We want a small quadcopter toy with its own hand controller, sold to companies as a promotional gift. People will fly it in offices and living rooms, and most have never flown anything. We plan 200,000 sets a year and need each one to leave the factory at about €9. The craft should fit a 120 x 120 x 35 mm space with everything on it and weigh under 40 g. The controller, sticks and aerial included, should fit 150 x 150 x 65 mm. The whole set with its batteries must stay under 150 g for postage.

It should fly for at least 4 minutes, lift 1.4 times its own weight when the battery is half down, and obey at 20 m. Beginners will hit walls, so the blades mustn't touch a flat wall, and it has to survive a 1.5 m drop onto a hard floor. Owners must be able to replace blades and whatever protects them without tools. They should see at a glance which end is the front, and be able to trim out drift. Sticks and anything else that stands out of the controller must take a 10 N shove. The craft runs on 3.7 V and charges from the USB lead we already buy, which has its own charger and a two-pin plug at 1.25 mm pitch. The controller takes ordinary shop batteries. EN IEC 62115 applies: the battery cover opens only with a tool, and its screw stays with it.

We're a plastics moulder with a hand-assembly line that can solder. Keep to two-plate moulds, with one slide at the very most. Our presses don't fill broad walls under 0.9 mm. Circuit boards come in from outside.

The designer's answer:

**1. What flight and the living room ask**

The craft must lift 1.4 times its weight on a half-used cell, so every gram counts. Yet the shop fills no broad wall under 0.9 mm. I set the craft's walls at 0.9 to 0.95 mm and estimate 32 g flying weight. A 1.5 m drop then brings 0.032 x 9.81 x 1.5 = 0.47 J. In the controller, the 10 N shove acts hardest on sticks and aerial.

**2. Propellers straight on the motor shafts**

- The 120 mm space would take propellers of about 49 mm. For the same lift, torque grows with diameter: 0.6 x 49/42 = 0.7 mN·m. Driven directly by the same motors, that raises the winding current by a sixth and its heat by about a third. A gear would avoid it, but adds a gear pair, a shaft and bearings four times over.
- I take 42 mm propellers without gears, on a 46 mm motor square. Neighbouring tips pass 4 mm apart.
- Brushless motors would last longer, but each needs a three-phase driver. A brushed motor needs one transistor and a diode. The €9 aim settles it.
- The motor is a bought 7 x 16 mm coreless type: 55,000 rpm free, 1.7 mN·m stalled. At 4.6 A the cell's 3.7 V sags through 0.12 ohm to 3.15 V. At 26,500 rpm that leaves 1.7 x 0.85 x (1 - 26,500/46,800) = 0.63 mN·m against the 0.6 needed.
- Estimated net lift is 51 g, or 1.6 times the weight.
- Diagonal rotors turn alike and neighbours oppositely, so their torques cancel and a speed difference gives yaw. Red propellers mark the front, black ones the rear.

**3. One cell, held by foam**

Hover takes about 2.2 A, so 200 mAh lasts 0.2/2.2 x 60 = 5.5 minutes. Full throttle on a full cell takes 4 x 1.3 = 5.2 A, and a 30 C cell of this size gives 6 A. The cell lies between four cheeks in the belly box. A 6 mm foam pad fills the 4.5 mm gap under the board, so it presses without a clamp.

**4. The circuit board is the spine**

A small central board would leave the arms to the thin mouldings alone, with motor leads running along them. Instead the 0.8 mm FR4 board is X-shaped and carries the current in its copper. The white lower frame and the red top shell clamp it, and the motors pass through 7.2 mm holes in its arms.

**5. Open cages for the motors**

- Each can is pressed between four sharp ribs, 6.96 mm apart at the top and 6.75 mm at the can's foot. They crush to suit the 7 mm can, so no glue is needed.
- The top shell has a lip 0.2 mm above the can, which stops it from climbing out.
- Four posts leave the can open to the air. The cage bore is as wide as its floor, so the mould needs no slides.

**6. Guards that come off by hand**

Guards moulded onto the frame would save four pieces. But the frame's tool would grow from about 60 mm square to 105 mm, and one broken guard would scrap the frame. Separate PP guards win.

- Each reaches 29.4 mm from its motor axis. A wall at the craft's side meets the guards 52.4 mm from the middle, while the blades reach 44 mm.
- Two pegs face each other across the motor pod. The owner springs them about 5 mm apart to remove the guard, which is why it is PP.
- The pegs sit in the top shell, so a blow goes there before the motor.

**7. Closing the craft**

Four 1.4 x 6 mm screws from below pass frame and board and hold 4.2 mm deep in the top shell. They stand 19.8 mm from the middle, well inboard of the pods at 32.5 mm. A loop on the frame therefore snaps over a catch outside each pod, springing 0.3 mm, and keeps the pod shut.

**8. The controller**

- Two AA cells weigh about 46 g against 23 g for two AAA. They would take the set from 135 to 140 g up to about 160 g, over the postage limit. AAA it is.
- Two bought stick modules swing 25° each way. The throttle holds by friction; the other three axes centre themselves.
- Four rockers over eight push switches trim the four stick axes. A post under each rocker's middle lets only one switch close at a time.
- The black ABS case has 1.8 mm walls and parts at the aerial's axis, so both halves trap the stub.
- Circuit board and screw seats are both 1.6 mm thick, so one 2.2 x 6.5 mm screw serves all eight places.
- The door screw has a 1.5 mm neck in a 1.8 mm hole. Its 2.2 mm thread cannot fall back through.

**9. Wires and aerials**

Each motor's two leads rise in a duct on the cage's inner side, pass a slot beside the can and are soldered on top of the arm. The controller's cell leads end in a keyed plug. Both radios use a quarter-wave wire, 300/2.4/4 = 31 mm long. The craft's runs under the crown, the controller's into the stub.

**Making**

- Shells, frame, door, sticks, tips, rockers, slider and aerial stub: injection-moulded ABS, with draft. Only the stub needs a slide, for its bore. The top shell is painted.
- Propellers and guards: moulded PP, which bends before it breaks. Blades are 0.9 mm or more thick over most of their span, so that they fill.
- Nose lens: moulded smoked PC.
- Circuit boards: FR4, etched and routed outside.
- Cell contacts and bridge: stamped steel, nickel plated. Cell springs: coiled.
- Foam pad and badge: die cut.
- Bought: motors, cells, stick modules, switches, lamp, connectors, screws.

**Assembly**

1. Press the motors into the frame with their leads in the ducts. Lay in the cell.
2. Lower the board with its pad over cans and leads. Solder from above, the cell last.
3. Lay in the lens. Plug the guards into the top shell, snap it on and drive four screws.
4. Press on the propellers.
5. Press the sticks on their modules. Press the rockers on their pegs in the front shell, screw in the board and lay in the aerial stub.
6. Fit contacts and leads in the rear shell, plug in, close and screw.
7. Press on slider and stick tips, stick on the badge, load the cells, hook in the door and drive its screw.

To change a motor or the flight cell, pull the propellers, undo four screws, release the loops and unsolder the leads.

**Check against the brief**

- Craft space: met, 105 x 105 x 30 mm over guards and hubs.
- Controller space: met, about 130 x 133 x 56 mm over aerial and sticks.
- Craft under 40 g: about 32 g estimated; to be weighed.
- Set under 150 g: 135 to 140 g estimated without the USB lead, which leaves 10 to 15 g for it; to be weighed together.
- Lift of 1.4 times the weight: 1.6 estimated; to be tested.
- 4 minutes: 5.5 by the hover current; to be tested.
- 20 m range and 1.5 m drop: to be tested.
- Blades clear of a flat wall: by 8.4 mm with the guards unbent; how far they give in a hard hit is to be tested.
- Blades and guards changed without tools: both pull off by hand; the force is to be tested.
- Front visible: met, by the propellers' colours. Drift: trim rockers provided; to be tested in flight.
- 10 N shove: about 20 MPa in the stick and 18 MPa in the aerial stub, sharp corners not counted; ABS yields at about 40. The bought stick lever sees about 50 MPa, where POM yields at about 65, and is the weak link. All three are to be tested, as are the slider, rockers and pilot lamp, which stand out by 5 mm at most.
- Charging lead: two-pin socket at 1.25 mm pitch provided (Molex 53048). Not every plug of that pitch fits it, so please confirm your lead's plug family and polarity.
- Battery cover: tool and captive screw provided; conformity to be tested.
- Jammed propeller, under EN IEC 62115: missed, for want of a motor cut-off that works without the processor.
- €9: not costed; bought parts, mouldings and hand work must be priced before tools are ordered. Gearless brushed motors, moulds almost free of slides and the shared case screw serve it.

Trade-offs I accept: the 0.9 mm walls cost lift. Ten soldered leads make cell and motor changes a bench job.

Two hazards remain, and I won't release the craft until both are dealt with:

- The guards leave the blades open above, below and toward the body, as on other toys this small. Pack and instructions therefore warn people to keep fingers, hair and eyes away. A test with a dummy finger must still show that the blades don't cut at full speed.
- There is no stop button, so a jammed propeller relies on the processor reading the current, or on someone reaching the tail switch. The motors need a cut-off that acts by itself, without the processor, before a jammed one overheats at any throttle. This need is missed: the model doesn't have the cut-off. A plain fuse in each motor's lead won't do. It must pass the 1.3 A of full throttle, and a jammed motor, which draws 3 A at 3.7 V, stays under that below 1.3/3 = 43% throttle. Its winding then still takes up to 1.3² x 3.7/3 = 2.1 W, standing still. To be worked out with the board's supplier: how long a jammed winding bears each throttle, and a circuit that senses standstill or heat and cuts the motor within that time.

design.py (build123d, millimetres) builds the pieces and their assembly, and ends with product, the parts list, where each made piece names the folder of its shop programs. Its other words: bodies: what moves as one, the first standing still; joins: how the copies of a body hold; joints: a tree, each at 0 in the pose drawn; followers: pushed along until they touch; cables: drawn only; order: each copy with the way it comes from, and how far; show: about six seconds of the product at work; beside: lies by the product; limbs: a latch, tab or flap that bends as part of its piece; yearly: how many are made in a year; spec: the ratings, loads, sizes and flows of such a product; turn: leaves its place by turning; drives: what moves each axis; balances: it walks, flies, swims or balances. Part 1 of 2:

FILE: design.py
"""Palm-sized toy quadcopter with four loop guards, and its hand controller."""
import math
from functools import cache
from itertools import accumulate

from build123d import *


UP = (Align.CENTER, Align.CENTER, Align.MIN)
DOWN = (Align.CENTER, Align.CENTER, Align.MAX)
DRAFT = 1  # degrees, on walls, posts and bosses

# ---- Craft: the nose points to -y, heights count from the feet
PITCH = 46  # side of the motor square
ARM = PITCH / math.sqrt(2)
WALL, SHELL_WALL = 0.9, 0.95  # the thinnest that ABS fills, upright and leaning
BOARD_T = 0.8
SEAM = 15.2  # top of the flight board, rim of the top shell
DECK = SEAM - BOARD_T  # rim of the lower frame
WAIST, WAIST_R = 15, 20  # half width between two arms, radius of the hollow there
ARM_END = 31.2  # the arms run into the pods up to here
CROWN, CROWN_R, CROWN_EDGE, LEAN = 25, 81, 1.6, 7
NOSE_Y, NOSE_W, NOSE_TOP, NOSE_ARCH, NOSE_LEAN = 18, 20, 21.7, 28, 6  # the tail has the same shape
POD_R, POD_TOP, POD_LEAN, POD_EDGE, POD_BLEND = 6.2, 21.7, 3, 0.8, 1
DISH_R, DISH_Z, HUB_HOLE_D = 4.8, 20.6, 4.9
DIMPLE_AT, DIMPLE_D, DIMPLE_DEPTH = (-10, 12.5), 3.4, 0.3
EYE_D, EYE_FACE_D, EYE_OUT = 9.4, 8.2, 1.6  # boss round the nose lens
LENS_D, LENS_FLANGE_D, LENS_FLANGE_T, LENS_GROOVE_W, LENS_BULGE = 3.4, 4.8, 1, 1.15, 0.6
LENS_Y = -NOSE_Y - 0.7  # front of the lens's flange
CHIN_W = 15  # the frame's front wall rises through the board over this width
CATCH_ARC, CATCH_R, CATCH_H, CATCH_PLAY = 76, 4.8, 1.35, 0.15  # a crescent, curved more tightly than the pod; CATCH_H reaches to the loop's bar
CATCH_BITE, CATCH_LEAD_IN, CATCH_RELEASE = 0.3, 30, 45  # how far it springs the bar's middle; slopes below and above
LOOP_ARC, LOOP_WINDOW_ARC, LOOP_GAP, LOOP_TOP, LOOP_FOOT = 98, 64, 0.05, 18, 11.7
LOOP_ROOT, LOOP_ROOT_R, LOOP_RELIEF_ARC = 12.8, 0.6, 5  # the bowl is notched behind each leg, which bends from here up
CATCH_CREST = SEAM + 0.7
KEEL, KEEL_R, TRAY_EDGE = 6.8, 140, 2.6  # the underside of the arms is a shallow bowl
BAY_W, BAY_Z, BAY_EDGE = 24, 1, 1.2
BAY_FLOOR = BAY_Z + WALL
COLLAR_R, COLLAR_Z = 5, 8.9
POST_R, POST_W, POST_TOP = 5.3, 2.7, 9.9
RIB_H, RIB_ANGLE, RIB_DRAFT, RIB_GRIP, RIB_LEAD_IN = 1.1, 66, 0.55, 0.04, 0.9  # crush ribs round each motor; RIB_GRIP counts on the diameter, at their top
CAGE_FLOOR, CAGE_FLOOR_R, ARCH_R, ARCH_Z = 2.5, 4.1, 2.2, 1.4
DUCT_W, DUCT_OUT, DUCT_Z, DUCT_TOP = 4, 7.2, 0.8, 9.8  # the leads' way up the inner side of each cage
SCREW_D, SCREW_L, SCREW_R = 1.4, 6, 19.8  # screws on the diagonals
SCREW_SEAT, SCREW_WELL_D, BOSS_D = DECK - 1, 3.1, 3.2
LAMP_AT = (16.4, -3.2)  # along and across each arm, under the board

MOTOR_D, MOTOR_L, MOTOR_CAP_L, SHAFT_D, SHAFT_OUT, MOTOR_PLAY = 7, 16, 0.5, 0.8, 7, 0.2
MOTOR_TOP = CAGE_FLOOR + MOTOR_CAP_L + MOTOR_L
MOTOR_HOLE_D = MOTOR_D + MOTOR_PLAY  # in the board, and between the ribs of a pod
LEAD_D, LEAD_GAP, LEAD_HOLE_D, LEAD_R = 0.5, 1.9, 0.7, 25.2  # motor leads and their holes in the arms
LEAD_SLOT_W, LEAD_SLOT_OUT = 2.2, 5.7  # they pass the board beside the can
WIRE_AERIAL_AT, WIRE_AERIAL_END, WIRE_AERIAL_Z, WIRE_AERIAL_D = (5.5, -11.6), (-5, 11), 22, 0.6  # 31 mm of solid wire under the crown

PROP_R, HUB_D, HUB_CAP_D, HUB_Z, HUB_TOP = 21, 3.8, 3.4, 20.5, 30
BLADE_Z, BLADE_RISE = 26.8, 1.3  # height at the hub; degrees toward the tip
BLADE_ROOT_PITCH, BLADE_TIP_PITCH = 26, 13
BLADE_MID, BLADE_CAMBER_R, BLADE_EDGE_T = -0.6, 18, 0.35  # middle line of the plan, radius of the camber, land of the trailing edge
# radius, leading edge, trailing edge, thickness; up to the last eighth of its chord the blade is thick enough for PP to fill
BLADE_ROWS = [(0.9, 1.1, -1.1, 1.2), (3.5, 2, -2.4, 1), (6, 2.6, -3.4, 0.95), (8.5, 3, -4, 0.95), (11, 3.2, -4.4, 0.9), (13.5, 3.1, -4.5, 0.9),
              (16, 2.8, -4.4, 0.9), (18, 2.2, -3.9, 0.9), (19.5, 1.5, -3.2, 0.85), (20.5, 0.5, -2.2, 0.75), (PROP_R, -0.4, -1.2, 0.5)]
AEROFOIL = [(0.03, 0.55), (0.12, 0.9), (0.3, 1), (0.6, 0.98), (0.87, 0.82)]  # share of the chord from the nose, share of the thickness
HUB_BORE = SHAFT_D - 0.12  # between three flats, which still bite at the top of a moulding's tolerance; the corners take what they push aside

GUARD_R, GUARD_BAND, GUARD_T, GUARD_EDGE = 29.4, 2.8, 2, 0.4
GUARD_LEG_W, GUARD_LEG_ANGLE, GUARD_APEX = 1.9, 60.5, -2.5
GUARD_RISE = [(7.5, 0), (12, 0.7), (17.6, 2.9), (23, 6.6), (27, 9.6), (31, 11.2)]  # radius, height over the root
GUARD_PEG_X, GUARD_PEG_TIP, GUARD_PAD_Y, GUARD_PLAY, CHEEK_T = 1, 3.8, 5, 0.1, 1  # the legs end in two pegs that face each other across the pod
GUARD_RIB_W, GUARD_RIB_TAPER = 0.25, 35  # crush ribs on the pegs
PINCH = 0.2  # interference of crush ribs and hexagon pegs: twice the tolerance of a moulding

CELL_W, CELL_L, CELL_T, CELL_TAB_L, CELL_TAB_T, CELL_Y = 17, 22, 8, 5, 3.6, -2.3
CELL_TOP = BAY_FLOOR + CELL_T
CRADLE_W, CRADLE_H, CRADLE_PLAY = 10, 4.5, 0.3
PAD_W, PAD_L, PAD_T, PAD_CORNER = 15, 12, 6, 1.5  # soft foam, squeezed by a quarter
CELL_LEAD_D, CELL_LEAD_HOLE_D, CELL_PLUS_AT, CELL_MINUS_AT = 1.3, 1, (1.5, 10.6), (-1.5, 8)
TAIL_SWITCH_AT, TAIL_SWITCH, TAIL_LEVER, TAIL_TRAVEL = (-3.6, 15.1), (6.7, 2.7, 1.4), (1.3, 2.5, 1), 1.5
TAIL_SOCKET_AT, TAIL_SOCKET, TAIL_SOCKET_PITCH = (5, 13.2), (4.25, 5.5, 3.5), 1.25  # middle of its pins; Molex PicoBlade 53048

# name, arm's direction, sense seen from above (1 anticlockwise), angle of the blades as drawn
ROTORS = [("front right", 225, 1, 81), ("front left", 315, -1, -6), ("rear left", 45, 1, 83), ("rear right", 135, -1, -19)]

# ---- Controller: it lies on its back, the aerial points to +y
CASE_WALL, CASE_SEAM, FACE, CASE_DRAFT = 1.8, 19, 35, 1.5
# half outlines, point for point: at the seam, round the flat of the face, round the flat of the back
SEAM_LINE = [(0, 27), (15, 26.5), (28, 24.5), (39, 19.5), (46.5, 11.5), (50.5, 3), (54.5, -8), (59.5, -25), (63.5, -42), (65, -54.5),
             (63, -64.5), (58.5, -69.5), (52.5, -70.5), (45, -67), (38, -58.5), (32.5, -47), (26, -36.5), (18.5, -29.5), (10, -28), (0, -28.5)]
FACE_LINE = [(0, 24.5), (15, 24), (27, 22), (37.5, 17.5), (44.5, 10), (48, 2), (51.5, -9), (55, -25), (57.5, -41), (58.5, -52),
             (57.5, -59), (55.5, -61.5), (53, -62), (48.5, -59), (43.5, -52), (37.5, -41.5), (30, -31.5), (20, -25.5), (10, -24), (0, -24)]
BACK_LINE = [(0, 20), (14, 19.5), (25, 17.5), (34, 14), (40, 8), (43.5, 1), (47, -9), (51, -25), (54, -40), (55.5, -48.5),
             (55.5, -53.5), (54.5, -55.5), (52.5, -56), (50, -54), (46.5, -48.5), (41, -39), (32.5, -30), (20.5, -25), (10, -25.5), (0, -26.5)]
SHOULDER = [(0, 0), (0.28, 0.04), (0.53, 0.15), (0.73, 0.32), (0.88, 0.54), (0.965, 0.77), (1, 1)]  # share of the height, share of the way in
LIP_H, LIP_W, LIP_GAP = 1.5, 0.85, 0.1
STICK_X = 29.2
PANEL_LINE = [(29.2, 18), (38, 15), (45.5, 5.5), (50.5, -11.5), (54.5, -33.5), (56.5, -52), (55.8, -58.3), (53.3, -60), (48.5, -56.5), (41, -43), (32.5, -28),
              (23.7, -19), (14.9, -10.6), (11.3, 0), (16.5, 12.7)]
PANEL_H = 0.7
RING_R, RING_TOP_R, RING_H, WINDOW_W, WINDOW_CORNER = 16.8, 14.6, 3.2, 19, 5.5
CONSOLE_Y, CONSOLE_W, CONSOLE_H, CONSOLE_BACK = 28.3, 30.6, 1.4, 9
CONSOLE_LINE = [(15.3, 23), (14, 16.5), (10.2, 10), (6.6, 4), (5, -3), (3.8, -13)]
RIDGE_LINE = [(12.1, 21), (11, 13.5), (5.8, 8.3), (3, 1), (1.9, -7)]
RIDGE_Y, RIDGE_H, RIDGE_SLOPE = 26.9, 3.4, 5
BADGE_W, BADGE_H, BADGE_Y, BADGE_T, BADGE_CORNER, BADGE_Z = 19.5, 5.6, 22.3, 0.25, 0.6, FACE + 1.8
PILOT_Y, PILOT_BOSS_D, PILOT_BOSS_H, PILOT_D = -8.6, 6, 4, 3
SLIDER_Y, SLIDER_L, SLIDER_W, SLIDER_T, SLIDER_TRAVEL, SLIDER_Z = -18.3, 15.6, 8, 1.5, 4, FACE - 1.4
TRIM_R, TRIM_W, TRIM_ARC, TRIM_ANGLES, TRIM_H, TRIM_PLAY = 20.6, 3.8, 45, (190, -61), 6.3, 0.3  # angles about the right stick
TRIM_EYE_AT, TRIM_EYE_D, TRIM_EYE_H, TRIM_PEG_D, TRIM_ARM_T, TRIM_KEY_ANGLE = (26.2, -7), 4, 2, 1.6, 1.1, 16.5
TRIM_ARROW_ANGLE, TRIM_ARROW_R, TRIM_ARROW_DEPTH = 16, 1.4, 0.25
TRIM_POST, TRIM_POST_GAP = (2.8, 1.5), 0.15  # the fulcrum
BELLY_Y, BELLY_R, BELLY_W, BELLY_EDGE = -28.2, 42, 36, 2.5  # the back bulges between the grips
AERIAL_TIP, AERIAL_D, AERIAL_TIP_D, AERIAL_COLLAR_D, AERIAL_COLLAR_L, AERIAL_NECK_D = 34, 7.6, 5.6, 12, 7, 6.6
AERIAL_FOOT = -CASE_WALL - 1.6  # its flange inside the case
DOME_R, DOME_WALL, DOME_SKIRT, STEM_D, STEM_TOP, SPIGOT_D, SPIGOT_L = 13.1, 1.1, 80, 4.5, 22.5, 3.8, 4
TIP_FOOT_D, TIP_D, TIP_WIDEST, TIP_L, TIP_TEETH = 5.8, 8.2, 5.4, 8.5, 10
STICK_TILT, THROTTLE = 25, 20

# inside the controller
TX_BOARD_T = 1.6
TX_BOARD_LINE = [(0, 16.5), (14, 16.5), (18, 13.5), (38, 13.5), (45, 5), (51, -13), (51, -19), (44, -26), (28, -26), (22, -23.5), (0, -23.5)]
CASE_SCREW_D, CASE_SCREW_L, CASE_BOSS_D, CASE_WELL_D = 2.2, 6.5, 4.6, 4.8
CASE_SCREWS = [(s * x, y) for x, y in ((21.5, 18.6), (51, -48)) for s in (-1, 1)]
BOARD_SCREWS = [(s * x, y) for x, y in ((11.5, 12.5), (45.3, -5.5)) for s in (-1, 1)]
BOARD_RESTS = [(-22, -18), (22, -18)]
GIMBAL_W, GIMBAL_H, GIMBAL_PIVOT, YOKE_D, LEVER_D, LEVER_FLAT, LEVER_L, LEVER_GRIP = 13, 10.3, 6.3, 6.4, 4, 3, 11.5, 4.5
POT_T, POT_W, POT_PITCH, POT_ROW = 3, 9, 2.5, 8
POT_PINS = [[(POT_ROW, k * POT_PITCH) for k in (-1, 0, 1)], [(k * POT_PITCH, POT_ROW) for k in (-1, 0, 1)]]
GIMBAL_LEGS = [(x, y) for x in (-5.4, 5.4) for y in (-6.2, 6.2)]
PIN_HOLE_D, LEG_HOLE_D, SWITCH_HOLE_D, PILOT_PITCH, PILOT_HOLE_D = 1.1, 1.3, 1.6, 2.54, 0.9
TX_SOCKET_AT, TX_AERIAL_AT = (41.5, 1), (0, 14.8)
PH_PITCH, PH_HOLE_D, PH_SOCKET, PH_OFFSET, PH_WALL, PH_FLOOR, PH_MATED = 2, 0.75, (5.9, 4.5, 6), 0.55, 0.5, 1.2, 8  # JST PH, two ways, top entry
KEY_W, KEY_BODY_H, KEY_H, KEY_BUTTON_D, KEY_PINS, KEY_TRAVEL = 6, 3.5, 11, 3.5, (6.5, 4.5), 0.25
SWITCH_L, SWITCH_W, SWITCH_H, SWITCH_LEVER, SWITCH_PITCH = 12.7, 6.9, 8, (4, 3, 4), 4.7
AAA_D, AAA_L, AAA_PIP = 10.3, 44.3, 1.2  # IEC LR03
WELL_Y, AAA_PITCH, AAA_Z, WELL_ROOF, WELL_WALL = -8.5, 11, 7.3, 12.8, 1.5
SADDLES, SADDLE_T, SADDLE_R, SADDLE_FOOT, DOOR_RIB_H = (-12, 12), 1.1, 5.3, 9.3, 0.45  # they centre cells of up to 10.5
SPRING_D, SPRING_WIRE, SPRING_L, SPRING_FREE = 4, 0.4, 5, 9
CONTACT_T, CONTACT_W, CONTACT_H, CONTACT_CORNER = 0.3, 9.6, 10.8, 0.4
TAG_W, TAG_L, TAG_HOLE_D, TAG_HOLE_Y, TAG_BEND_R, TAG_LIFT, LUG_H = 3.4, 5.8, 1.2, 4.1, 0.3, 0.25, 1.5
WELL_L, WELL_W = AAA_L + SPRING_L + 2 * CONTACT_T, 2 * AAA_PITCH + 0.4
BRIDGE_W = WELL_W - 0.2
TAG_RISE = WELL_WALL + TAG_LIFT - TAG_BEND_R  # a tag passes the bay's roof and is bent over outward
TAG_BENT = TAG_RISE + (TAG_BEND_R + CONTACT_T / 2) * math.pi / 2  # where its bend ends, in the flat
SLIDER_SOCKET_WALL, SLIDER_PLAY = 1.4, 0.4
DOOR_L, DOOR_W, DOOR_T, DOOR_PLAY, DOOR_SCREW_Y, DOOR_CUP_D, DOOR_CUP_SEAT, DOOR_CUP_H = 54, 25.6, 1.5, 0.15, 8.6, 7.4, 2.1, 3.4
DOOR_TABS, DOOR_TAB_W, DOOR_TAB_OUT = (-12, 12), 6, 1.6
DOOR_SCREW_L, DOOR_NECK_D, DOOR_NECK_L, DOOR_HOLE_D = 10, 1.5, 5, 1.8  # captive to EN IEC 62115: the hole is smaller than the thread
DOOR_PILOT_Z, DOOR_PILOT_DEPTH = DOOR_CUP_SEAT + DOOR_NECK_L + 0.1, DOOR_SCREW_L - DOOR_NECK_L + 0.7
TRIM_Z = CASE_SEAM + KEY_H
TRIMS = [((side * STICK_X, 0), angle if side > 0 else 180 - angle) for side in (-1, 1) for angle in TRIM_ANGLES]
KEYS = [Location(at, angle + way * TRIM_KEY_ANGLE) * Pos(TRIM_R, 0, CASE_SEAM) for at, angle in TRIMS for way in (-1, 1)]
CONTROLLER_AT, CONTROLLER_TURN = (-88, 128), 29


def tan(degrees):
    return math.tan(math.radians(degrees))


def polar(radius, degrees):
    return radius * math.cos(math.radians(degrees)), radius * math.sin(math.radians(degrees))


def on_arms(radius):
    """Four places on the diagonals, each with its x pointing outward."""
    return PolarLocations(radius, 4, 45)


@cache
def peg(d, height, draft=DRAFT):
    """A drafted round post of diameter d at z = 0 that narrows toward height, up or down."""
    with BuildPart() as post:
        with BuildSketch():
            Circle(d / 2)
        extrude(amount=height, taper=draft)
    return post.part


@cache
def crush_peg(bore, height):
    """A hexagon peg with a lead-in, whose corners crush in a round bore."""
    with BuildPart() as post:
        with BuildSketch():
            RegularPolygon((bore + PINCH) / 2, 6)
        extrude(amount=height)
        chamfer(post.faces().sort_by(Axis.Z)[-1].edges(), 0.25)
    return post.part


def turned(points, arc=360):
    """An (r, z) outline turned about z, evenly to both sides of +x."""
    with BuildPart() as ring:
        with BuildSketch(Plane.XZ.rotated((0, 0, -arc / 2 if arc < 360 else 0))):
            Polygon(*points, align=None)
        revolve(axis=Axis.Z, revolution_arc=arc)
    return ring.part


def waist_edges(part, face):
    """The edges in which the four hollows between the arms meet this face."""
    cones = [e for f in part.faces().filter_by(GeomType.CONE) for e in f.edges()]
    return [e for e in face.edges() if e in cones]


# ================================================================ craft

@cache
def canopy(inset=0.0):
    """The top shell's outside; with an inset, the room under it."""
    foot = SEAM - (1 if inset else 0)
    with BuildPart() as arms:
        with BuildSketch(Plane.XZ):
            with Locations((0, CROWN - CROWN_R)):
                Circle(CROWN_R - inset)
            with Locations((0, foot)):
                Rectangle(ARM_END, CROWN, align=Align.MIN, mode=Mode.INTERSECT)
        revolve(axis=Axis.Z)
        with PolarLocations(WAIST + WAIST_R, 4):
            add(turned([(0, SEAM - 2), (WAIST_R + inset - 2 * tan(LEAN), SEAM - 2), (WAIST_R + inset + 12 * tan(LEAN), SEAM + 12), (0, SEAM + 12)]),
                mode=Mode.SUBTRACT)
        fillet(waist_edges(arms.part, arms.faces().sort_by(lambda f: f.center().Z)[-1]), CROWN_EDGE - inset)
    with BuildPart() as nose:
        with BuildSketch(Plane.XY.offset(foot)):
            spread = 2 * (SEAM - foot) * tan(NOSE_LEAN) - 2 * inset
            Rectangle(NOSE_W + spread, 2 * NOSE_Y + spread)
        extrude(amount=10, taper=NOSE_LEAN)
        with Locations((0, 0, NOSE_TOP - NOSE_ARCH)):
            Cylinder(NOSE_ARCH - inset, 3 * NOSE_Y, rotation=(90, 0, 0), mode=Mode.INTERSECT)
        if not inset:
            fillet(nose.edges().filter_by(lambda e: e.center().Z > foot + 1), 0.7)
    with BuildPart() as pod:
        top = POD_TOP - 1.15 * inset
        with BuildSketch(Plane.XZ) as side:
            Polygon((0, foot), (POD_R - inset + (SEAM - foot) * tan(POD_LEAN), foot), (POD_R - inset - (top - SEAM) * tan(POD_LEAN), top),
                    (DISH_R - inset / 3, top), (HUB_HOLE_D / 2 - 0.3, DISH_Z - 1.15 * inset), (0, DISH_Z - 1.15 * inset), align=None)
            if not inset:
                fillet(side.vertices().group_by(Axis.Y)[-1], POD_EDGE)
        revolve(axis=Axis.Z)
    with BuildPart() as body:
        add(arms.part)
        add(nose.part)
        with on_arms(ARM):
            add(pod.part)
        if not inset:
            # the arms blend into the pods
            fillet(body.edges(Select.NEW).filter_by(lambda e: e.center().Z > SEAM + 1), POD_BLEND)
    return body.part


@cache
def eye(upper):
    """Half of the boss round the nose lens."""
    face = -NOSE_Y - EYE_OUT
    with BuildPart() as boss:
        with BuildSketch(Plane.XY.offset(SEAM)) as side:
            Polygon((0, face), (EYE_FACE_D / 2, face), (EYE_FACE_D / 2 + 0.1, face + 0.8), (EYE_D / 2, face + 1), (EYE_D / 2, WALL - NOSE_Y),
                    (0, WALL - NOSE_Y), align=None)
            fillet(side.vertices().group_by(Axis.Y)[0].sort_by(Axis.X)[-1], 0.4)
        revolve(axis=Axis((0, 0, SEAM), (0, -1 if upper else 1, 0)), revolution_arc=180)
    return boss.part


@cache
def lens_seat(grow=0.0):
    """Bore for the lens, with a groove that traps its flange."""
    bore, groove = LENS_D / 2 + 0.1 + grow, LENS_FLANGE_D / 2 + 0.1 + grow
    front, back = LENS_Y - grow, LENS_Y + LENS_GROOVE_W + grow
    with BuildPart() as seat:
        with BuildSketch(Plane.XY.offset(SEAM)):
            Polygon((0, front - 2), (bore, front - 2), (bore, front), (groove, front), (groove, back), (0, back), align=None)
        revolve(axis=Axis((0, 0, SEAM), (0, 1, 0)))
    return seat.part


@cache
def guard_notches():
    """The two sockets of a pod for its guard's pegs; the board is their floor."""
    with BuildPart() as notches:
        with Locations([(GUARD_PEG_X, side * (POD_R - 1), SEAM - 1) for side in (-1, 1)]):
            Box(GUARD_LEG_W + GUARD_PLAY, 4, 1 + GUARD_T + GUARD_PLAY / 2, align=UP)
    return notches.part


@cache
def pod_ribs():
    # Four ribs inside a pod are the cheeks of the guard's sockets, and centre the motor's top
    bore, lip = MOTOR_HOLE_D / 2, MOTOR_TOP + MOTOR_PLAY
    with BuildPart() as ribs:
        with BuildSketch(Plane.XY.offset(SEAM)):
            with Locations((GUARD_PEG_X, 0)), GridLocations(GUARD_LEG_W + GUARD_PLAY + CHEEK_T, 0, 2, 1):
                Rectangle(CHEEK_T, 2 * POD_R)
        extrude(amount=POD_TOP - SEAM, taper=-0.55)
        add(turned([(bore + 0.35, SEAM), (POD_R - 0.45, SEAM), (POD_R - 0.75, POD_TOP - 0.6), (DISH_R - 0.2, POD_TOP - 0.6), (bore - 0.6, DISH_Z - 0.2),
                    (bore - 0.6, lip), (bore, lip), (bore + 0.04, SEAM + 0.5)]), mode=Mode.INTERSECT)
    return ribs.part


@cache
def catch():
    """The crescent that a loop hooks over: a lead-in below, and above it a slope that lets go to a pull of the fingers; +x is outward."""
    ledge, foot = SEAM + CATCH_H - CATCH_PLAY, CATCH_R - (CATCH_CREST - SEAM) * tan(CATCH_LEAD_IN)
    with BuildPart() as crescent:
        with Locations((POD_R + LOOP_GAP + 0.02 + CATCH_BITE - CATCH_R, 0)):
            add(turned([(CATCH_R - 0.9, SEAM), (foot, SEAM), (CATCH_R, CATCH_CREST), (CATCH_R, ledge - CATCH_BITE / tan(CATCH_RELEASE)),
                        (CATCH_R - 0.9, ledge + (0.9 - CATCH_BITE) / tan(CATCH_RELEASE))], CATCH_ARC))
    return crescent.part


@cache
def tail_openings():
    # Notches for the switch's lever and the charging socket
    with BuildPart() as notches:
        with Locations((TAIL_SWITCH_AT[0], NOSE_Y, SEAM)):
            Box(TAIL_LEVER[0] + TAIL_TRAVEL + 1, 4, TAIL_SWITCH[2] + 0.4, align=UP)
        with Locations((TAIL_SOCKET_AT[0], NOSE_Y, SEAM)):
            Box(TAIL_SOCKET[0] + 0.5, 4, TAIL_SOCKET[2] + 0.2, align=UP)
    return notches.part


@cache
def make_top_shell():
    lip = MOTOR_TOP + MOTOR_PLAY
    with BuildPart() as shell:
        add(canopy())
        add(canopy(SHELL_WALL), mode=Mode.SUBTRACT)
        add(eye(True))
        # a pad backs the lens's groove
        back = LENS_Y + LENS_GROOVE_W + SHELL_WALL
        with BuildSketch(Plane.YZ):
            Polygon((back - 0.7, SEAM), (back, SEAM), (back + 0.1, SEAM + EYE_D / 2), (back - 0.3, SEAM + EYE_D / 2), align=None)
        extrude(amount=LENS_FLANGE_D / 2 + SHELL_WALL, both=True)
        add(lens_seat(), mode=Mode.SUBTRACT)
        with on_arms(ARM):
            add(pod_ribs())
            add(guard_notches(), mode=Mode.SUBTRACT)
            # a lip under the dish keeps the motor down
            add(turned([(0, lip), (HUB_HOLE_D / 2 + WALL, lip), (HUB_HOLE_D / 2 + WALL + 0.1, DISH_Z - 0.1), (0, DISH_Z - 0.1)]))
            Cylinder(HUB_HOLE_D / 2, 2 * CROWN, mode=Mode.SUBTRACT)
            add(catch())
        # screw bosses
        roof = CROWN - CROWN_R + math.sqrt(CROWN_R**2 - SCREW_R**2)
        with on_arms(SCREW_R):
            add(turned([(0.4 * SCREW_D, SEAM + 0.3), (SCREW_D / 2, SEAM), (BOSS_D / 2, SEAM), (BOSS_D / 2 + 0.12, roof - 0.6), (0, roof - 0.6),
                        (0, roof - 1.3), (0.4 * SCREW_D - 0.06, roof - 1.3)]))
        add(tail_openings(), mode=Mode.SUBTRACT)
        x, y = DIMPLE_AT
        normal = Vector(x, y, math.sqrt(CROWN_R**2 - x * x - y * y)).normalized()
        ball = DIMPLE_D**2 / (8 * DIMPLE_DEPTH) + DIMPLE_DEPTH / 2
        centre = Vector(0, 0, CROWN - CROWN_R) + normal * (CROWN_R + ball - DIMPLE_DEPTH)
        with Locations(Plane(centre, z_dir=-normal).offset(ball)):
            # a pad keeps the wall under the dimple
            add(turned([(0, 0), (DIMPLE_D / 2 + 0.8, 0), (DIMPLE_D / 2 + 0.8, 0.5), (DIMPLE_D / 2 - 0.5, SHELL_WALL), (0, SHELL_WALL)]))
        with Locations(centre):
            Sphere(ball, rotation=(90, 0, 0), mode=Mode.SUBTRACT)
    return shell.part


@cache
def hull(inset=0.0):
    """The lower frame's tray, belly box and pod bowls; with an inset, the room in them."""
    rim = DECK + (1 if inset else 0)
    with BuildPart() as tray:
        with BuildSketch(Plane.XZ):
            with Locations((0, KEEL + KEEL_R)):
                Circle(KEEL_R - inset)
            Rectangle(ARM_END - 2, rim, align=Align.MIN, mode=Mode.INTERSECT)
        revolve(axis=Axis.Z)
        with PolarLocations(WAIST + WAIST_R, 4):
            add(turned([(0, DECK + 2), (WAIST_R + inset - 2 * tan(2), DECK + 2), (WAIST_R + inset + 8 * tan(2), DECK - 8), (0, DECK - 8)]), mode=Mode.SUBTRACT)
        fillet(waist_edges(tray.part, tray.faces().sort_by(lambda f: f.center().Z)[0]), TRAY_EDGE - inset)
    with BuildPart() as bay:
        with BuildSketch(Plane.XY.offset(rim)):
            spread = 2 * (rim - DECK) * tan(DRAFT) - 2 * inset
            Rectangle(BAY_W + spread, 2 * NOSE_Y + spread)
        extrude(amount=BAY_Z + inset - rim, taper=DRAFT)
        fillet(bay.edges().filter_by(lambda e: e.center().Z < rim - 1), BAY_EDGE - inset)
    with BuildPart() as bowl:
        with BuildSketch(Plane.XZ):
            with BuildLine():
                foot = (COLLAR_R - inset, COLLAR_Z + 1.2 * inset)
                side = Polyline(foot, (0, foot[1]), (0, rim), (POD_R - inset, rim), (POD_R - inset - 0.1, LOOP_FOOT - 0.2))
                RadiusArc(side @ 1, foot, 5 - inset)
            make_face()
        revolve(axis=Axis.Z)
    with BuildPart() as body:
        add(tray.part)
        add(bay.part)
        with on_arms(ARM):
            add(bowl.part)
    return body.part


@cache
def duct(inset=0.0):
    """The channel for a motor's leads, on the side of its cage that faces the middle."""
    top = DUCT_TOP + 2 * inset
    with BuildPart() as way:
        with BuildSketch(Plane.XY.offset(top)):
            with Locations((-1.2 - inset, 0)):
                RectangleRounded(DUCT_OUT - 1.2 - 2 * inset, DUCT_W + 0.3 - 2 * inset, 1.4 - inset, align=(Align.MAX, Align.CENTER))
        extrude(amount=DUCT_Z + inset - top, taper=DRAFT)
    return way.part


@cache
def cage_bore():
    """The collar's bore is as wide as the cage's floor, so that the windows need no slides."""
    return turned([(0, CAGE_FLOOR), (CAGE_FLOOR_R, CAGE_FLOOR), (CAGE_FLOOR_R + 0.12, POST_TOP + 1), (0, POST_TOP + 1)])


@cache
def cage():
    """Four posts on a vaulted floor, and the duct; +x is outward."""
    with BuildPart() as post:
        with BuildSketch(Plane.XY.offset(POST_TOP)):
            with Locations((POST_R + 0.1, 0)):
                RectangleRounded(2.8, POST_W + 0.2, 0.9, align=(Align.MAX, Align.CENTER))
        extrude(amount=-POST_TOP, taper=DRAFT)
        fillet(post.faces().sort_by(Axis.Z)[0].edges(), 0.5)
    with BuildPart() as part:
        add(turned([(0, 0.3), (CAGE_FLOOR_R - 0.15, 0.3), (CAGE_FLOOR_R, CAGE_FLOOR), (0, CAGE_FLOOR)]))
        with Locations((0, 0, ARCH_Z - ARCH_R)):
            Cylinder(ARCH_R, 3 * POST_R, rotation=(0, 90, 0), mode=Mode.SUBTRACT)
            Cylinder(ARCH_R - 0.05, 3 * POST_R, rotation=(90, 0, 0), mode=Mode.SUBTRACT)
        with PolarLocations(0, 4, 45):
            add(post.part)
        add(duct())
    return part.part


@cache
def motor_ribs():
    """A sharp rib inside each post: they lead the can in, and their edges crush on it over the cage's height, with the least draft that strips."""
    grip, top, half = (MOTOR_D - RIB_GRIP) / 2, POST_TOP - RIB_LEAD_IN, RIB_H * tan(RIB_ANGLE / 2)
    foot = grip - (top - CAGE_FLOOR) * tan(RIB_DRAFT) / math.sin(math.radians(RIB_ANGLE / 2))
    with BuildPart() as rib:
        with BuildSketch(Plane.XY.offset(CAGE_FLOOR)):
            Polygon((0, 0), (RIB_H, -half), (RIB_H, half), align=None)
        extrude(amount=POST_TOP - CAGE_FLOOR, taper=RIB_DRAFT)
    with BuildPart() as ribs:
        with PolarLocations(foot, 4, 45):
            add(rib.part)
        add(turned([(0, top), (grip, top), (grip + 0.5, POST_TOP), (0, POST_TOP)]), mode=Mode.SUBTRACT)
    return ribs.part


@cache
def loop():
    """The clip that rises outside a pod and hooks over the top shell's catch; +x is outward."""
    inner, outer, bar = POD_R + LOOP_GAP, POD_R + LOOP_GAP + WALL, SEAM + CATCH_H
    with BuildPart() as clip:
        with BuildSketch(Plane.XZ.rotated((0, 0, -LOOP_ARC / 2))) as side:
            Polygon((POD_R - 0.7, LOOP_FOOT - 0.9), (outer - 0.08, LOOP_FOOT + 0.9), (outer, bar), (outer - 0.03, LOOP_TOP), (inner + 0.03, LOOP_TOP),
                    (inner, DECK), (inner - 0.02, LOOP_ROOT), (POD_R - 0.7, LOOP_ROOT), align=None)
            fillet(side.vertices().filter_by_position(Axis.Y, LOOP_ROOT - 0.1, LOOP_ROOT + 0.1).sort_by(Axis.X)[-1], LOOP_ROOT_R)
        revolve(axis=Axis.Z, revolution_arc=LOOP_ARC)
        fillet(clip.edges().group_by(Axis.Z)[-1].filter_by(GeomType.LINE), 1)
        add(turned([(POD_R - 1, LOOP_FOOT - 2), (outer + 1, LOOP_FOOT - 2), (outer + 1, bar), (POD_R - 1, bar)], LOOP_WINDOW_ARC), mode=Mode.SUBTRACT)
        add(turned([(0, LOOP_TOP - 0.8), (inner - 0.1, LOOP_TOP - 0.8), (inner + 0.4, LOOP_TOP + 0.1), (0, LOOP_TOP + 0.1)]), mode=Mode.SUBTRACT)
    return clip.part


@cache
def loop_reliefs():
    # The notches in a pod's bowl that free the loop's two legs
    arc = (LOOP_ARC - LOOP_WINDOW_ARC) / 2 + 2 * LOOP_RELIEF_ARC
    with BuildPart() as notches:
        with PolarLocations(0, 2, -(LOOP_ARC + LOOP_WINDOW_ARC) / 4, LOOP_ARC + LOOP_WINDOW_ARC):
            add(turned([(POD_R - 1.5, LOOP_ROOT), (POD_R + 0.5, LOOP_ROOT), (POD_R + 0.5, SEAM), (POD_R - 1.5, SEAM)], arc))
    return notches.part


@cache
def cradle_cheek(reach):
    # One side of the cell's cradle, its face on x = 0, with a lead-in and a web that reaches to the bay's wall
    with BuildPart() as cheek:
        with BuildSketch(Plane.XY.offset(-0.3)):
            Rectangle(WALL + 0.1, CRADLE_W, align=(Align.MIN, Align.CENTER))
            Rectangle(reach, WALL + 0.1, align=(Align.MIN, Align.CENTER))
        extrude(amount=CRADLE_H + 0.3, taper=0.6)
        chamfer(cheek.faces().sort_by(Axis.Z)[-1].edges().sort_by(Axis.X)[0], 0.4)
    return cheek.part


def keel_z(radius):
    return KEEL + KEEL_R - math.sqrt(KEEL_R**2 - radius**2)


@cache
def make_lower_frame():
    well, floor = SCREW_WELL_D / 2, keel_z(SCREW_R)
    with BuildPart() as frame:
        add(hull())
        with on_arms(ARM):
            add(loop_reliefs(), mode=Mode.SUBTRACT)
            add(loop())
        add(hull(WALL), mode=Mode.SUBTRACT)
        with on_arms(ARM):
            add(cage())
            add(cage_bore(), mode=Mode.SUBTRACT)
            add(duct(WALL), mode=Mode.SUBTRACT)
            add(motor_ribs())
        with Locations((0, -NOSE_Y, DECK)):
            Box(CHIN_W, WALL, BOARD_T, align=(Align.CENTER, Align.MIN, Align.MIN))
        add(eye(False))
        # a rib backs the lens's groove up to the board
        back = LENS_Y + LENS_GROOVE_W
        with BuildSketch(Plane.YZ):
            Polygon((back + 0.2, BAY_Z + 0.5), (back + SHELL_WALL + 0.12, BAY_Z + 0.5), (back + SHELL_WALL, DECK), (back + 0.2, DECK), align=None)
        extrude(amount=LENS_FLANGE_D / 2 + WALL, both=True)
        add(lens_seat(), mode=Mode.SUBTRACT)
        with Locations((0, back, DECK)):
            Box(LENS_FLANGE_D + 0.2, WALL, BOARD_T, align=(Align.CENTER, Align.MIN, Align.MIN), mode=Mode.SUBTRACT)
        # the cell lies flat on the bay's floor between four cheeks
        side, front, rear = CELL_W / 2 + CRADLE_PLAY, CELL_L / 2 - CELL_Y + CRADLE_PLAY, CELL_Y + CELL_L / 2 + CELL_TAB_L + CRADLE_PLAY
        with Locations((0, CELL_Y, BAY_FLOOR)), PolarLocations(side, 2):
            add(cradle_cheek(BAY_W / 2 - 0.7 - side))
        for way, face, wall in ((-1, front, -back - 0.7), (1, rear, NOSE_Y - 0.7)):
            with Locations(Location((0, way * face, BAY_FLOOR), 90 * way)):
                add(cradle_cheek(wall - face))
        # screw wells
        with on_arms(SCREW_R):
            add(turned([(0, floor + 0.5), (well + WALL + 0.1, floor + 0.5), (well + WALL, DECK), (0, DECK)]))
            add(turned([(0, floor - 1), (well + 0.1, floor - 1), (well, SCREW_SEAT), (SCREW_D / 2 + 0.1, SCREW_SEAT), (SCREW_D / 2 + 0.1, SEAM), (0, SEAM)]),
                mode=Mode.SUBTRACT)
    return frame.part


def make_nose_lens():
    """A dummy camera lens: axis z, the flange's front on z = 0."""
    out = NOSE_Y + EYE_OUT + LENS_Y
    with BuildPart() as lens:
        with BuildSketch(Plane.XZ):
            with BuildLine():
                side = Polyline((0, out + LENS_BULGE), (0, -LENS_FLANGE_T), (LENS_FLANGE_D / 2, -LENS_FLANGE_T), (LENS_FLANGE_D / 2, 0), (LENS_D / 2, 0),
                                (LENS_D / 2, out))
                TangentArc(side @ 0, side @ 1, tangent=(1, 0))
            make_face()
        revolve(axis=Axis.Z)
    return lens.part


@cache
def guard_bowl(low, high):
    """The dished layer in which a guard lies, between two heights over its underside."""
    with BuildPart() as bowl:
        with BuildSketch(Plane.XZ):
            with BuildLine():
                under, over = (Spline([(r, z + lift) for r, z in GUARD_RISE], tangents=[(1, 0), (1, 0.3)]) for lift in (low, high))
                Polyline(under @ 0, (0, low), (0, high), over @ 0)
                Line(under @ 1, over @ 1)
            make_face()
        revolve(axis=Axis.Z)
    return bowl.part.rotate(Axis.Z, 180)


@cache
def make_guard():
    """Origin on the motor's axis at the board's top; +x is outward. Its ends are sprung 5 mm apart by hand to plug it in or take it off."""
    shift = GUARD_LEG_W / 2 / math.sin(math.radians(GUARD_LEG_ANGLE))
    with BuildSketch() as plan:
        for radius, apex, corner, mode in ((GUARD_R, GUARD_APEX - shift, 3, Mode.ADD), (GUARD_R - GUARD_BAND, GUARD_APEX + shift, 3.5, Mode.SUBTRACT)):
            with BuildSketch(mode=mode) as fan:
                Circle(radius)
                Polygon((apex, 0), (apex + 40, -40 * tan(GUARD_LEG_ANGLE)), (apex + 40, 40 * tan(GUARD_LEG_ANGLE)), align=None, mode=Mode.INTERSECT)
                fillet(fan.vertices().filter_by(lambda v: abs(v.Y) > 1), corner)
        # each leg turns into its peg at the pod's wall
        with Locations((GUARD_PEG_X, 0)):
            Rectangle(GUARD_LEG_W, 2 * POD_R)
        with Locations((GUARD_PEG_X - GUARD_LEG_W / 2, 0)):
            Rectangle(GUARD_R, GUARD_R, align=(Align.MAX, Align.CENTER), mode=Mode.SUBTRACT)
        Rectangle(2 * POD_R, 2 * GUARD_PEG_TIP, mode=Mode.SUBTRACT)
    with BuildPart() as guard:
        add(guard_bowl(0, GUARD_T))
        extrude(plan.sketch, amount=GUARD_R, both=True, mode=Mode.INTERSECT)
        fillet(guard.edges().filter_by(lambda e: abs((e % 0.5).Z) < 0.99), GUARD_EDGE)
        # a narrow rib on each flank of a peg crushes in the socket
        for way in (-1, 1):
            with BuildSketch(Plane((GUARD_PEG_X + way * GUARD_LEG_W / 2, 0, GUARD_T / 2), x_dir=(0, 1, 0), z_dir=(way, 0, 0))):
                with GridLocations(2 * GUARD_PAD_Y, 0, 2, 1):
                    Rectangle(GUARD_RIB_W, GUARD_T - 2 * GUARD_EDGE - 0.1)
            extrude(amount=(GUARD_PLAY + PINCH) / 2, taper=GUARD_RIB_TAPER)
    return guard.part


def blade_z(radius, across):
    """Height of the blade's cambered middle surface over the hub's foot; across counts toward the leading edge."""
    pitch = BLADE_ROOT_PITCH + (BLADE_TIP_PITCH - BLADE_ROOT_PITCH) * radius / PROP_R
    return BLADE_Z - HUB_Z + radius * tan(BLADE_RISE) + across * tan(pitch) + 0.15 - (across - BLADE_MID) ** 2 / (2 * BLADE_CAMBER_R)


@cache
def propeller(sense):
    """Origin under the hub; sense 1 lifts when it turns anticlockwise seen from above."""
    with BuildPart() as blade:
        for radius, nose, tail, thickness in BLADE_ROWS:
            side = [(nose + (tail - nose) * along, share * thickness / 2) for along, share in AEROFOIL] + [(tail, BLADE_EDGE_T / 2)]
            foil = [*side[::-1], (nose, 0), *[(y, -half) for y, half in side]]
            with BuildSketch(Plane.YZ.offset(radius)):
                with BuildLine():
                    skin = Edge.make_spline([(sense * y, blade_z(radius, y) + half) for y, half in foil], parameters=list(range(len(foil))))
                    add(skin)
                    Line(skin @ 1, skin @ 0)
                make_face()
        loft()
    height, widest = HUB_TOP - HUB_Z, BLADE_Z - HUB_Z
    with BuildPart() as prop:
        with BuildSketch(Plane.XZ) as side:
            Polygon((0, height), (0, 2), (0.9, 0), (HUB_D / 2 - 0.1, 0), (HUB_D / 2, widest), (HUB_D / 2 - 0.02, widest + 0.9), (HUB_CAP_D / 2, widest + 1.4),
                    (HUB_CAP_D / 2 - 0.02, height), align=None)
            fillet(side.vertices().group_by(Axis.Y)[-1].sort_by(Axis.X)[-1], 1.2)
        revolve(axis=Axis.Z)
        with BuildSketch():
            RegularPolygon(HUB_BORE / 2, 3, major_radius=False, rotation=90)
        extrude(amount=MOTOR_TOP + SHAFT_OUT - HUB_Z, mode=Mode.SUBTRACT)
        with PolarLocations(0, 2):
            add(blade.part)
    return prop.part


def make_propeller_ccw():
    return propeller(1)


def make_propeller_cw():
    return propeller(-1)


# The coreless motor: front face on z = 0
def make_motor_can():
    """Drawn can with its bearing tube, two sleeves and the hollow magnet."""
    r, bore = MOTOR_D / 2, SHAFT_D / 2 + 0.02
    with BuildPart() as can:
        with BuildSketch(Plane.XZ) as side:
            Polygon((r, -MOTOR_L), (r, 0), (1.25, 0), (1.25, 0.5), (bore, 0.5), (bore, -1.5), (0.8, -1.5), (0.8, -10.5), (bore, -10.5), (bore, -12), (2.4, -12),
                    (2.4, -2), (1.25, -2), (1.25, -0.4), (r - 0.35, -0.4), (r - 0.35, -MOTOR_L), align=None)
            fillet(side.vertices().group_by(Axis.X)[-1].sort_by(Axis.Y)[-1], 0.3)
        revolve(axis=Axis.Z)
    return can.part


def make_motor_rotor():
    """Shaft, commutator and cup winding."""
    r = SHAFT_D / 2
    with BuildPart() as rotor:
        with BuildSketch(Plane.XZ):
            Polygon((0, SHAFT_OUT), (r - 0.1, SHAFT_OUT), (r, SHAFT_OUT - 0.1), (r, -12.1), (2.55, -12.1), (2.55, -1.5), (3, -1.5), (3, -13), (0.7, -13),
                    (0.7, -15), (r, -15), (r, -15.4), (0, -15.4), align=None)
        revolve(axis=Axis.Z)
    return rotor.part


def make_motor_cap():
    """The brush cap, on whose floor the shaft's end runs."""
    r, foot = MOTOR_D / 2, -MOTOR_L - MOTOR_CAP_L
    with BuildPart() as cap:
        with BuildSketch(Plane.XZ):
            Polygon((0, foot), (r - 0.05, foot), (r - 0.05, -MOTOR_L), (r - 0.35, -MOTOR_L), (r - 0.35, -14), (1.2, -14), (1.2, -15.45), (0, -15.45),
                    align=None)
        revolve(axis=Axis.Z)
    return cap.part


def make_pouch_cell():
    # Its top on z = 0
    with BuildPart() as cell:
        Box(CELL_W, CELL_L, CELL_T, align=DOWN)
        fillet(cell.edges(), 1.2)
    return cell.part


def make_cell_protection():
    # The protection board under its tape, at the cell's rear end
    with BuildPart() as guard:
        with Locations((0, CELL_L / 2, 1.2 - CELL_T)):
            Box(CELL_W - 2.4, CELL_TAB_L, CELL_TAB_T, align=(Align.CENTER, Align.MIN, Align.MIN))
        fillet(guard.faces().sort_by(Axis.Y)[-1].edges(), 0.5)
    return guard.part


def make_cell_pad():
    with BuildPart() as pad:
        with BuildSketch():
            RectangleRounded(PAD_W, PAD_L, PAD_CORNER)
        extrude(amount=PAD_T)
    return pad.part


def make_tail_switch_body():
    with BuildPart() as body:
        Box(*TAIL_SWITCH, align=UP)
        with Locations((0, TAIL_SWITCH[1] / 2, 0.15)):
            Box(TAIL_LEVER[0] + TAIL_TRAVEL, 2, TAIL_LEVER[2] + 0.1, align=UP, mode=Mode.SUBTRACT)
    return body.part


def make_tail_switch_lever():
    """Drawn at the +x end of its travel, which is off."""
    with BuildPart() as lever:
        with Locations((TAIL_TRAVEL / 2, TAIL_SWITCH[1] / 2 - 0.95, 0.2)):
            Box(TAIL_LEVER[0], TAIL_LEVER[1] + 0.95, TAIL_LEVER[2], align=(Align.CENTER, Align.MIN, Align.MIN))
    return lever.part


def make_charging_socket():
    """Its mouth faces +y; the origin lies between its two pins."""
    w, deep, h = TAIL_SOCKET
    with BuildPart() as socket:
        with Locations((0, -1, 0)):
            Box(w, deep, h, align=(Align.CENTER, Align.MIN, Align.MIN))
        with Locations((0, 1.3, 0.5)):
            Box(w - 1, deep, h - 1, align=(Align.CENTER, Align.MIN, Align.MIN), mode=Mode.SUBTRACT)
        with GridLocations(TAIL_SOCKET_PITCH, 0, 2, 1):
            Box(0.3, 0.3, 2.3, align=DOWN)
            with Locations((0, 2.4, h / 2)):
                Box(0.3, 2.4, 0.3)
    return socket.part


def screw(d, length, neck=None):
    """Pan-head thread-forming screw with a cross recess; the head bears on z = 0. neck: diameter and length of a shank under the thread's root."""
    shank = [(d / 2, -neck[1] - 0.1), (neck[0] / 2, -neck[1]), (neck[0] / 2, 0)] if neck else [(d / 2, 0)]
    with BuildPart() as part:
        add(turned([(0, -length), (0.1 * d, -length), (d / 2, 0.8 * d - length), *shank, (0.95 * d, 0), (0.95 * d, 0.48 * d), (0.65 * d, 0.83 * d),
                    (0, 0.83 * d)]))
        with BuildSketch(Plane.XY.offset(0.83 * d)):
            Rectangle(d, 0.22 * d)
            Rectangle(0.22 * d, d)
        extrude(amount=-0.5 * d, mode=Mode.SUBTRACT)
    return part.part


def make_craft_screw():
    return screw(SCREW_D, SCREW_L)


def flight_board_outline():
    with BuildSketch() as plan:
        Circle(ARM_END)
        with PolarLocations(WAIST + WAIST_R, 4):
            Circle(WAIST_R, mode=Mode.SUBTRACT)
        Rectangle(BAY_W, 2 * NOSE_Y)
        with on_arms(ARM):
            Circle(POD_R - 0.05)
        with Locations((0, -NOSE_Y)):
            RectangleRounded(CHIN_W + 0.6, 2 * WALL + 0.4, 0.5, mode=Mode.SUBTRACT)
        with on_arms(ARM):
            Circle(MOTOR_HOLE_D / 2, mode=Mode.SUBTRACT)
            SlotOverall(LEAD_SLOT_OUT, LEAD_SLOT_W, align=(Align.MAX, Align.CENTER), mode=Mode.SUBTRACT)
    return plan.sketch


def on_arm(direction, along, across):
    """A place on the arm that points that way."""
    return tuple(Vector(along, across).rotate(Axis.Z, direction))[:2]


@cache
def make_flight_board():
    with BuildPart() as board:
        extrude(flight_board_outline(), amount=BOARD_T)
        with on_arms(SCREW_R):
            Hole(SCREW_D / 2 + 0.1)
        with Locations([on_arm(direction, LEAD_R, side * LEAD_GAP / 2) for _, direction, _, _ in ROTORS for side in (1, -1)]):
            Hole(LEAD_HOLE_D / 2)
        with Locations(CELL_PLUS_AT, CELL_MINUS_AT):
            Hole(CELL_LEAD_HOLE_D / 2)
        with Locations(TAIL_SOCKET_AT), GridLocations(TAIL_SOCKET_PITCH, 0, 2, 1):
            Hole(0.25)
        with Locations(WIRE_AERIAL_AT):
            Hole(WIRE_AERIAL_D / 2)
    return board.part


# ================================================================ controller

def both_sides(half):
    """A half outline that starts and ends on x = 0, made whole; it runs clockwise."""
    return [*half, *[(-x, y) for x, y in half[-2:0:-1]]]


def case_line(flat, share, inset):
    """The case's outline, that share of the way from the seam to a flat, moved inward."""
    seam = [Vector(p) for p in both_sides(SEAM_LINE)]
    line = [a + (Vector(b) - a) * share for a, b in zip(seam, both_sides(flat))]
    inward = [((line[(k + 1) % len(line)] - p).normalized() + (p - line[k - 1]).normalized()).normalized().rotate(Axis.Z, -90) for k, p in enumerate(line)]
    run = [0, *accumulate((b - a).length for a, b in zip(seam, seam[1:] + seam[:1]))]
    return Face(Wire([Edge.make_spline([p + n * inset for p, n in zip(line, inward)], periodic=True, parameters=run)]))


@cache
def case_half(front, inset=0.0):
    """One half of the case, lofted from the seam to its flat; with an inset, the room in it."""
    flat, height = (FACE_LINE, FACE - CASE_SEAM - inset) if front else (BACK_LINE, inset - CASE_SEAM)
    with BuildPart() as half:
        for rise, share in SHOULDER:
            with BuildSketch(Plane.XY.offset(CASE_SEAM + rise * height)):
                add(case_line(flat, share, inset * (1 - 0.75 * share) + abs(rise * height) * tan(CASE_DRAFT)))
        loft()
    return half.part


def lip_plug(inset, height):
    """The seam's outline, moved inward and raised: the lip, its rebate and the room inside it."""
    with BuildPart() as plug:
        with BuildSketch(Plane.XY.offset(CASE_SEAM)):
            add(case_line(FACE_LINE, 0, inset))
        extrude(amount=height)
    return plug.part


def tier(line, top_y, low, high, lean):
    """A raised field in the middle of the face, straight at its top end and curved down its sides."""
    with BuildPart() as field:
        for z, step in ((low, 0), (high, lean)):
            side = [(x - step, y) for x, y in line[:-1]] + [(line[-1][0] - step, line[-1][1] + step)]
            with BuildSketch(Plane.XY.offset(z)):
                with BuildLine():
                    for way in (1, -1):
                        curve = Spline([(way * x, y) for x, y in side], tangents=[(0, -1), (-0.1 * way, -1)])
                        Polyline((0, top_y - step), (way * side[0][0], top_y - step), curve @ 0)
                        Line(curve @ 1, (0, side[-1][1]))
                make_face()
        loft(ruled=True)
    return field.part

def console_block(height, inset=0.0):
    """The square shoulder at the top edge, from the seam up or down, which holds the aerial."""
    with BuildPart() as block:
        with BuildSketch(Plane.XY.offset(CASE_SEAM)):
            with Locations((0, CONSOLE_Y - inset)):
                Rectangle(CONSOLE_W + 1 - 2 * inset, 11.5 - 2 * inset, align=(Align.CENTER, Align.MAX))
        extrude(amount=height, taper=CASE_DRAFT)
        if not inset:
            fillet(block.edges().filter_by(lambda e: abs(e.center().Z - CASE_SEAM) > 1), 1.2)
    return block.part


def trim_plan(grow=0.0):
    """A rocker's arc about its stick, its middle on +x."""
    with BuildSketch() as plan:
        Circle(TRIM_R + TRIM_W / 2 + grow)
        Circle(TRIM_R - TRIM_W / 2 - grow, mode=Mode.SUBTRACT)
        half = TRIM_ARC / 2 + math.degrees((1.5 * grow if grow > 0 else grow) / TRIM_R)
        Polygon((0, 0), polar(2 * TRIM_R, -half), polar(2 * TRIM_R, half), align=None, mode=Mode.INTERSECT)
        fillet(plan.vertices(), max(0.6 + grow, 0.3))
    return plan.sketch


def trim_prism(grow, low, high, lean):
    with BuildPart() as prism:
        for z, step in ((low, 0), (high, lean)):
            with BuildSketch(Plane.XY.offset(z)):
                add(trim_plan(grow - step))
        loft(ruled=True)
    return prism.part


@cache
def stick_ring(inset=0.0):
    """The raised, dished ring round a stick; with an inset, the hollow under it."""
    top = FACE + RING_H - inset
    with BuildPart() as ring:
        with BuildSketch(Plane.XZ) as side:
            Polygon((0, FACE - 0.3 - inset), (RING_R - 0.8 * inset, FACE - 0.3 - inset), (RING_R - 0.8 * inset - 0.1, FACE + 1 - inset),
                    (RING_TOP_R + 0.4 - 0.5 * inset, top), (RING_TOP_R - 1, top), (WINDOW_W / 2 - 1, top - 1.4), (0, top - 1.4), align=None)
            fillet(side.vertices().group_by(Axis.Y)[-1], 0.5 if inset else 1.2)
        revolve(axis=Axis.Z)
    return ring.part


def screw_pilot(depth):
    """A cored pilot hole of 0.8 d with its lead-in, from z = 0 up."""
    r = 0.4 * CASE_SCREW_D
    return turned([(0, 0), (r + 0.3, 0), (r, 0.5), (r - 0.01 * depth, depth), (0, depth)])


@cache
def make_front_shell():
    under = FACE - CASE_WALL
    with BuildPart() as room:
        add(case_half(True, CASE_WALL))
        add(lip_plug(CASE_WALL - LIP_W - LIP_GAP + 0.1, LIP_H + LIP_GAP))
        add(console_block(FACE + CONSOLE_H - CASE_WALL - CASE_SEAM, CASE_WALL))
        add(tier(RIDGE_LINE, CONSOLE_Y - 4, under - 0.5, FACE - 0.1, 0.3))
        with GridLocations(2 * STICK_X, 0, 2, 1):
            add(stick_ring(CASE_WALL - 0.1))
        with Locations((0, SLIDER_Y, SLIDER_Z - 1.5)):
            Box(SLIDER_L + SLIDER_TRAVEL + 3.6, SLIDER_W + 3.6, 3, align=UP, mode=Mode.SUBTRACT)
        # screw bosses and the rockers' pegs
        with Locations([(x, y, CASE_SEAM) for x, y in CASE_SCREWS + BOARD_SCREWS]):
            add(peg(CASE_BOSS_D, FACE - CASE_SEAM, -0.7), mode=Mode.SUBTRACT)
        for at, angle in TRIMS:
            with Locations(Location(at, angle) * Pos(*TRIM_EYE_AT, TRIM_Z + TRIM_EYE_H)):
                add(peg(2 * TRIM_PEG_D, 4, -DRAFT), mode=Mode.SUBTRACT)
                add(crush_peg(TRIM_PEG_D, TRIM_EYE_H + 0.4), rotation=(180, 0, 0), mode=Mode.SUBTRACT)
    with BuildPart() as ridge:
        add(tier(RIDGE_LINE, RIDGE_Y, FACE + 0.5, FACE + RIDGE_H + 0.2, 0.7))
        with BuildSketch(Plane.XZ):
            eave = FACE + RIDGE_H - CONSOLE_W * tan(RIDGE_SLOPE)
            Polygon((-CONSOLE_W, FACE), (CONSOLE_W, FACE), (CONSOLE_W, eave), (0, FACE + RIDGE_H), (-CONSOLE_W, eave), align=None)
        extrude(amount=CONSOLE_Y, both=True, mode=Mode.INTERSECT)
    with BuildPart() as shell:
        add(case_half(True))
        with BuildSketch(Plane.XY.offset(FACE + PANEL_H)):
            with BuildLine():
                Spline(PANEL_LINE, periodic=True)
            make_face()
            mirror(about=Plane.YZ)
        extrude(amount=PANEL_H + 1, dir=(0, 0, -1))
        with GridLocations(2 * STICK_X, 0, 2, 1):
            add(stick_ring())
        add(console_block(FACE + CONSOLE_H - CASE_SEAM - 0.05))
        add(tier(CONSOLE_LINE, CONSOLE_Y - 2, FACE - 1, FACE + CONSOLE_H, 0.6))
        add(ridge.part)
        with Locations((0, PILOT_Y, FACE)):
            add(turned([(0, 0), (PILOT_BOSS_D / 2, 0), (PILOT_BOSS_D / 2 - 0.2, PILOT_BOSS_H - 0.5), (PILOT_BOSS_D / 2 - 0.7, PILOT_BOSS_H),
                        (0, PILOT_BOSS_H)]))
        add(room.part, mode=Mode.SUBTRACT)
        # the badge's pocket and the step below it
        with BuildSketch(Plane.XY.offset(BADGE_Z)):
            with Locations((0, BADGE_Y)):
                RectangleRounded(BADGE_W + 0.4, BADGE_H + 0.4, 0.8)
        extrude(amount=3, taper=-10, mode=Mode.SUBTRACT)
        with BuildSketch(Plane.XY.offset(BADGE_Z + 0.45)):
            Polygon((-9, 18.3), (-9, 16.2), (0, 15.4), (9, 16.2), (9, 18.3), align=None)
        extrude(amount=3, mode=Mode.SUBTRACT)
        # openings for sticks, rockers, slider, lamp and aerial
        with BuildSketch(Plane.XY.offset(under)):
            with GridLocations(2 * STICK_X, 0, 2, 1):
                RectangleRounded(WINDOW_W, WINDOW_W, WINDOW_CORNER)
        extrude(amount=RING_H + CASE_WALL + 1, mode=Mode.SUBTRACT)
        with Locations([Location(at, angle) for at, angle in TRIMS]):
            add(trim_prism(TRIM_PLAY, under - 0.5, FACE + 3, 0), mode=Mode.SUBTRACT)
        with BuildSketch(Plane.XY.offset(SLIDER_Z)):
            with Locations((0, SLIDER_Y)):
                RectangleRounded(SLIDER_L + SLIDER_TRAVEL + 2 * SLIDER_PLAY, SLIDER_W + 2 * SLIDER_PLAY, 1.2)
        extrude(amount=2, taper=-3, mode=Mode.SUBTRACT)
        with Locations((0, SLIDER_Y, SLIDER_Z)):
            rim = 2 * (SLIDER_SOCKET_WALL + SLIDER_PLAY)
            Box(SWITCH_LEVER[0] + SLIDER_TRAVEL + rim, SWITCH_LEVER[1] + rim, 4, mode=Mode.SUBTRACT)
        with Locations((0, PILOT_Y, FACE)):
            add(turned([(0, -3), (PILOT_D / 2 + 0.65, -3), (PILOT_D / 2 + 0.55, 1), (PILOT_D / 2 + 0.15, 1), (PILOT_D / 2 + 0.1, 5), (0, 5)]),
                mode=Mode.SUBTRACT)
        with Locations((0, CONSOLE_Y, CASE_SEAM)):
            Cylinder(AERIAL_NECK_D / 2, 6, rotation=(90, 0, 0), mode=Mode.SUBTRACT)
        with Locations([(x, y, CASE_SEAM) for x, y in CASE_SCREWS + BOARD_SCREWS]):
            add(screw_pilot(under - CASE_SEAM - 1), mode=Mode.SUBTRACT)
    return shell.part


def door_plan(grow=0.0):
    with BuildSketch() as plan:
        with Locations((0, WELL_Y)):
            RectangleRounded(DOOR_L + 2 * grow, DOOR_W + 2 * grow, 2 + grow)
        with Locations((0, DOOR_SCREW_Y - 3)):
            SlotCenterToCenter(6, DOOR_CUP_D + 0.4 + 2 * grow, rotation=90)
    return plan.sketch


def cell_well(grow=0.0):
    """The bay for two AAA cells, open to the back."""
    with BuildPart() as well:
        with BuildSketch(Plane.XY.offset(WELL_ROOF + grow)):
            with Locations((0, WELL_Y)):
                Rectangle(WELL_L + 2 * grow, WELL_W + 2 * grow)
        extrude(amount=-WELL_ROOF - grow, taper=-0.6)
    return well.part


@cache
def cell_saddles():
    # Two ribs across the bay's roof, hollowed for the cells
    with BuildPart() as saddles:
        with BuildSketch(Plane.XY.offset(WELL_ROOF + 0.3)):
            with Locations([(x, WELL_Y) for x in SADDLES]):
                Rectangle(SADDLE_T, WELL_W + 1)
        extrude(amount=SADDLE_FOOT - WELL_ROOF - 0.3, taper=DRAFT)
        with Locations((0, WELL_Y, AAA_Z)), GridLocations(0, AAA_PITCH, 1, 2):
            Cylinder(SADDLE_R, WELL_L, rotation=(0, 90, 0), mode=Mode.SUBTRACT)
    return saddles.part
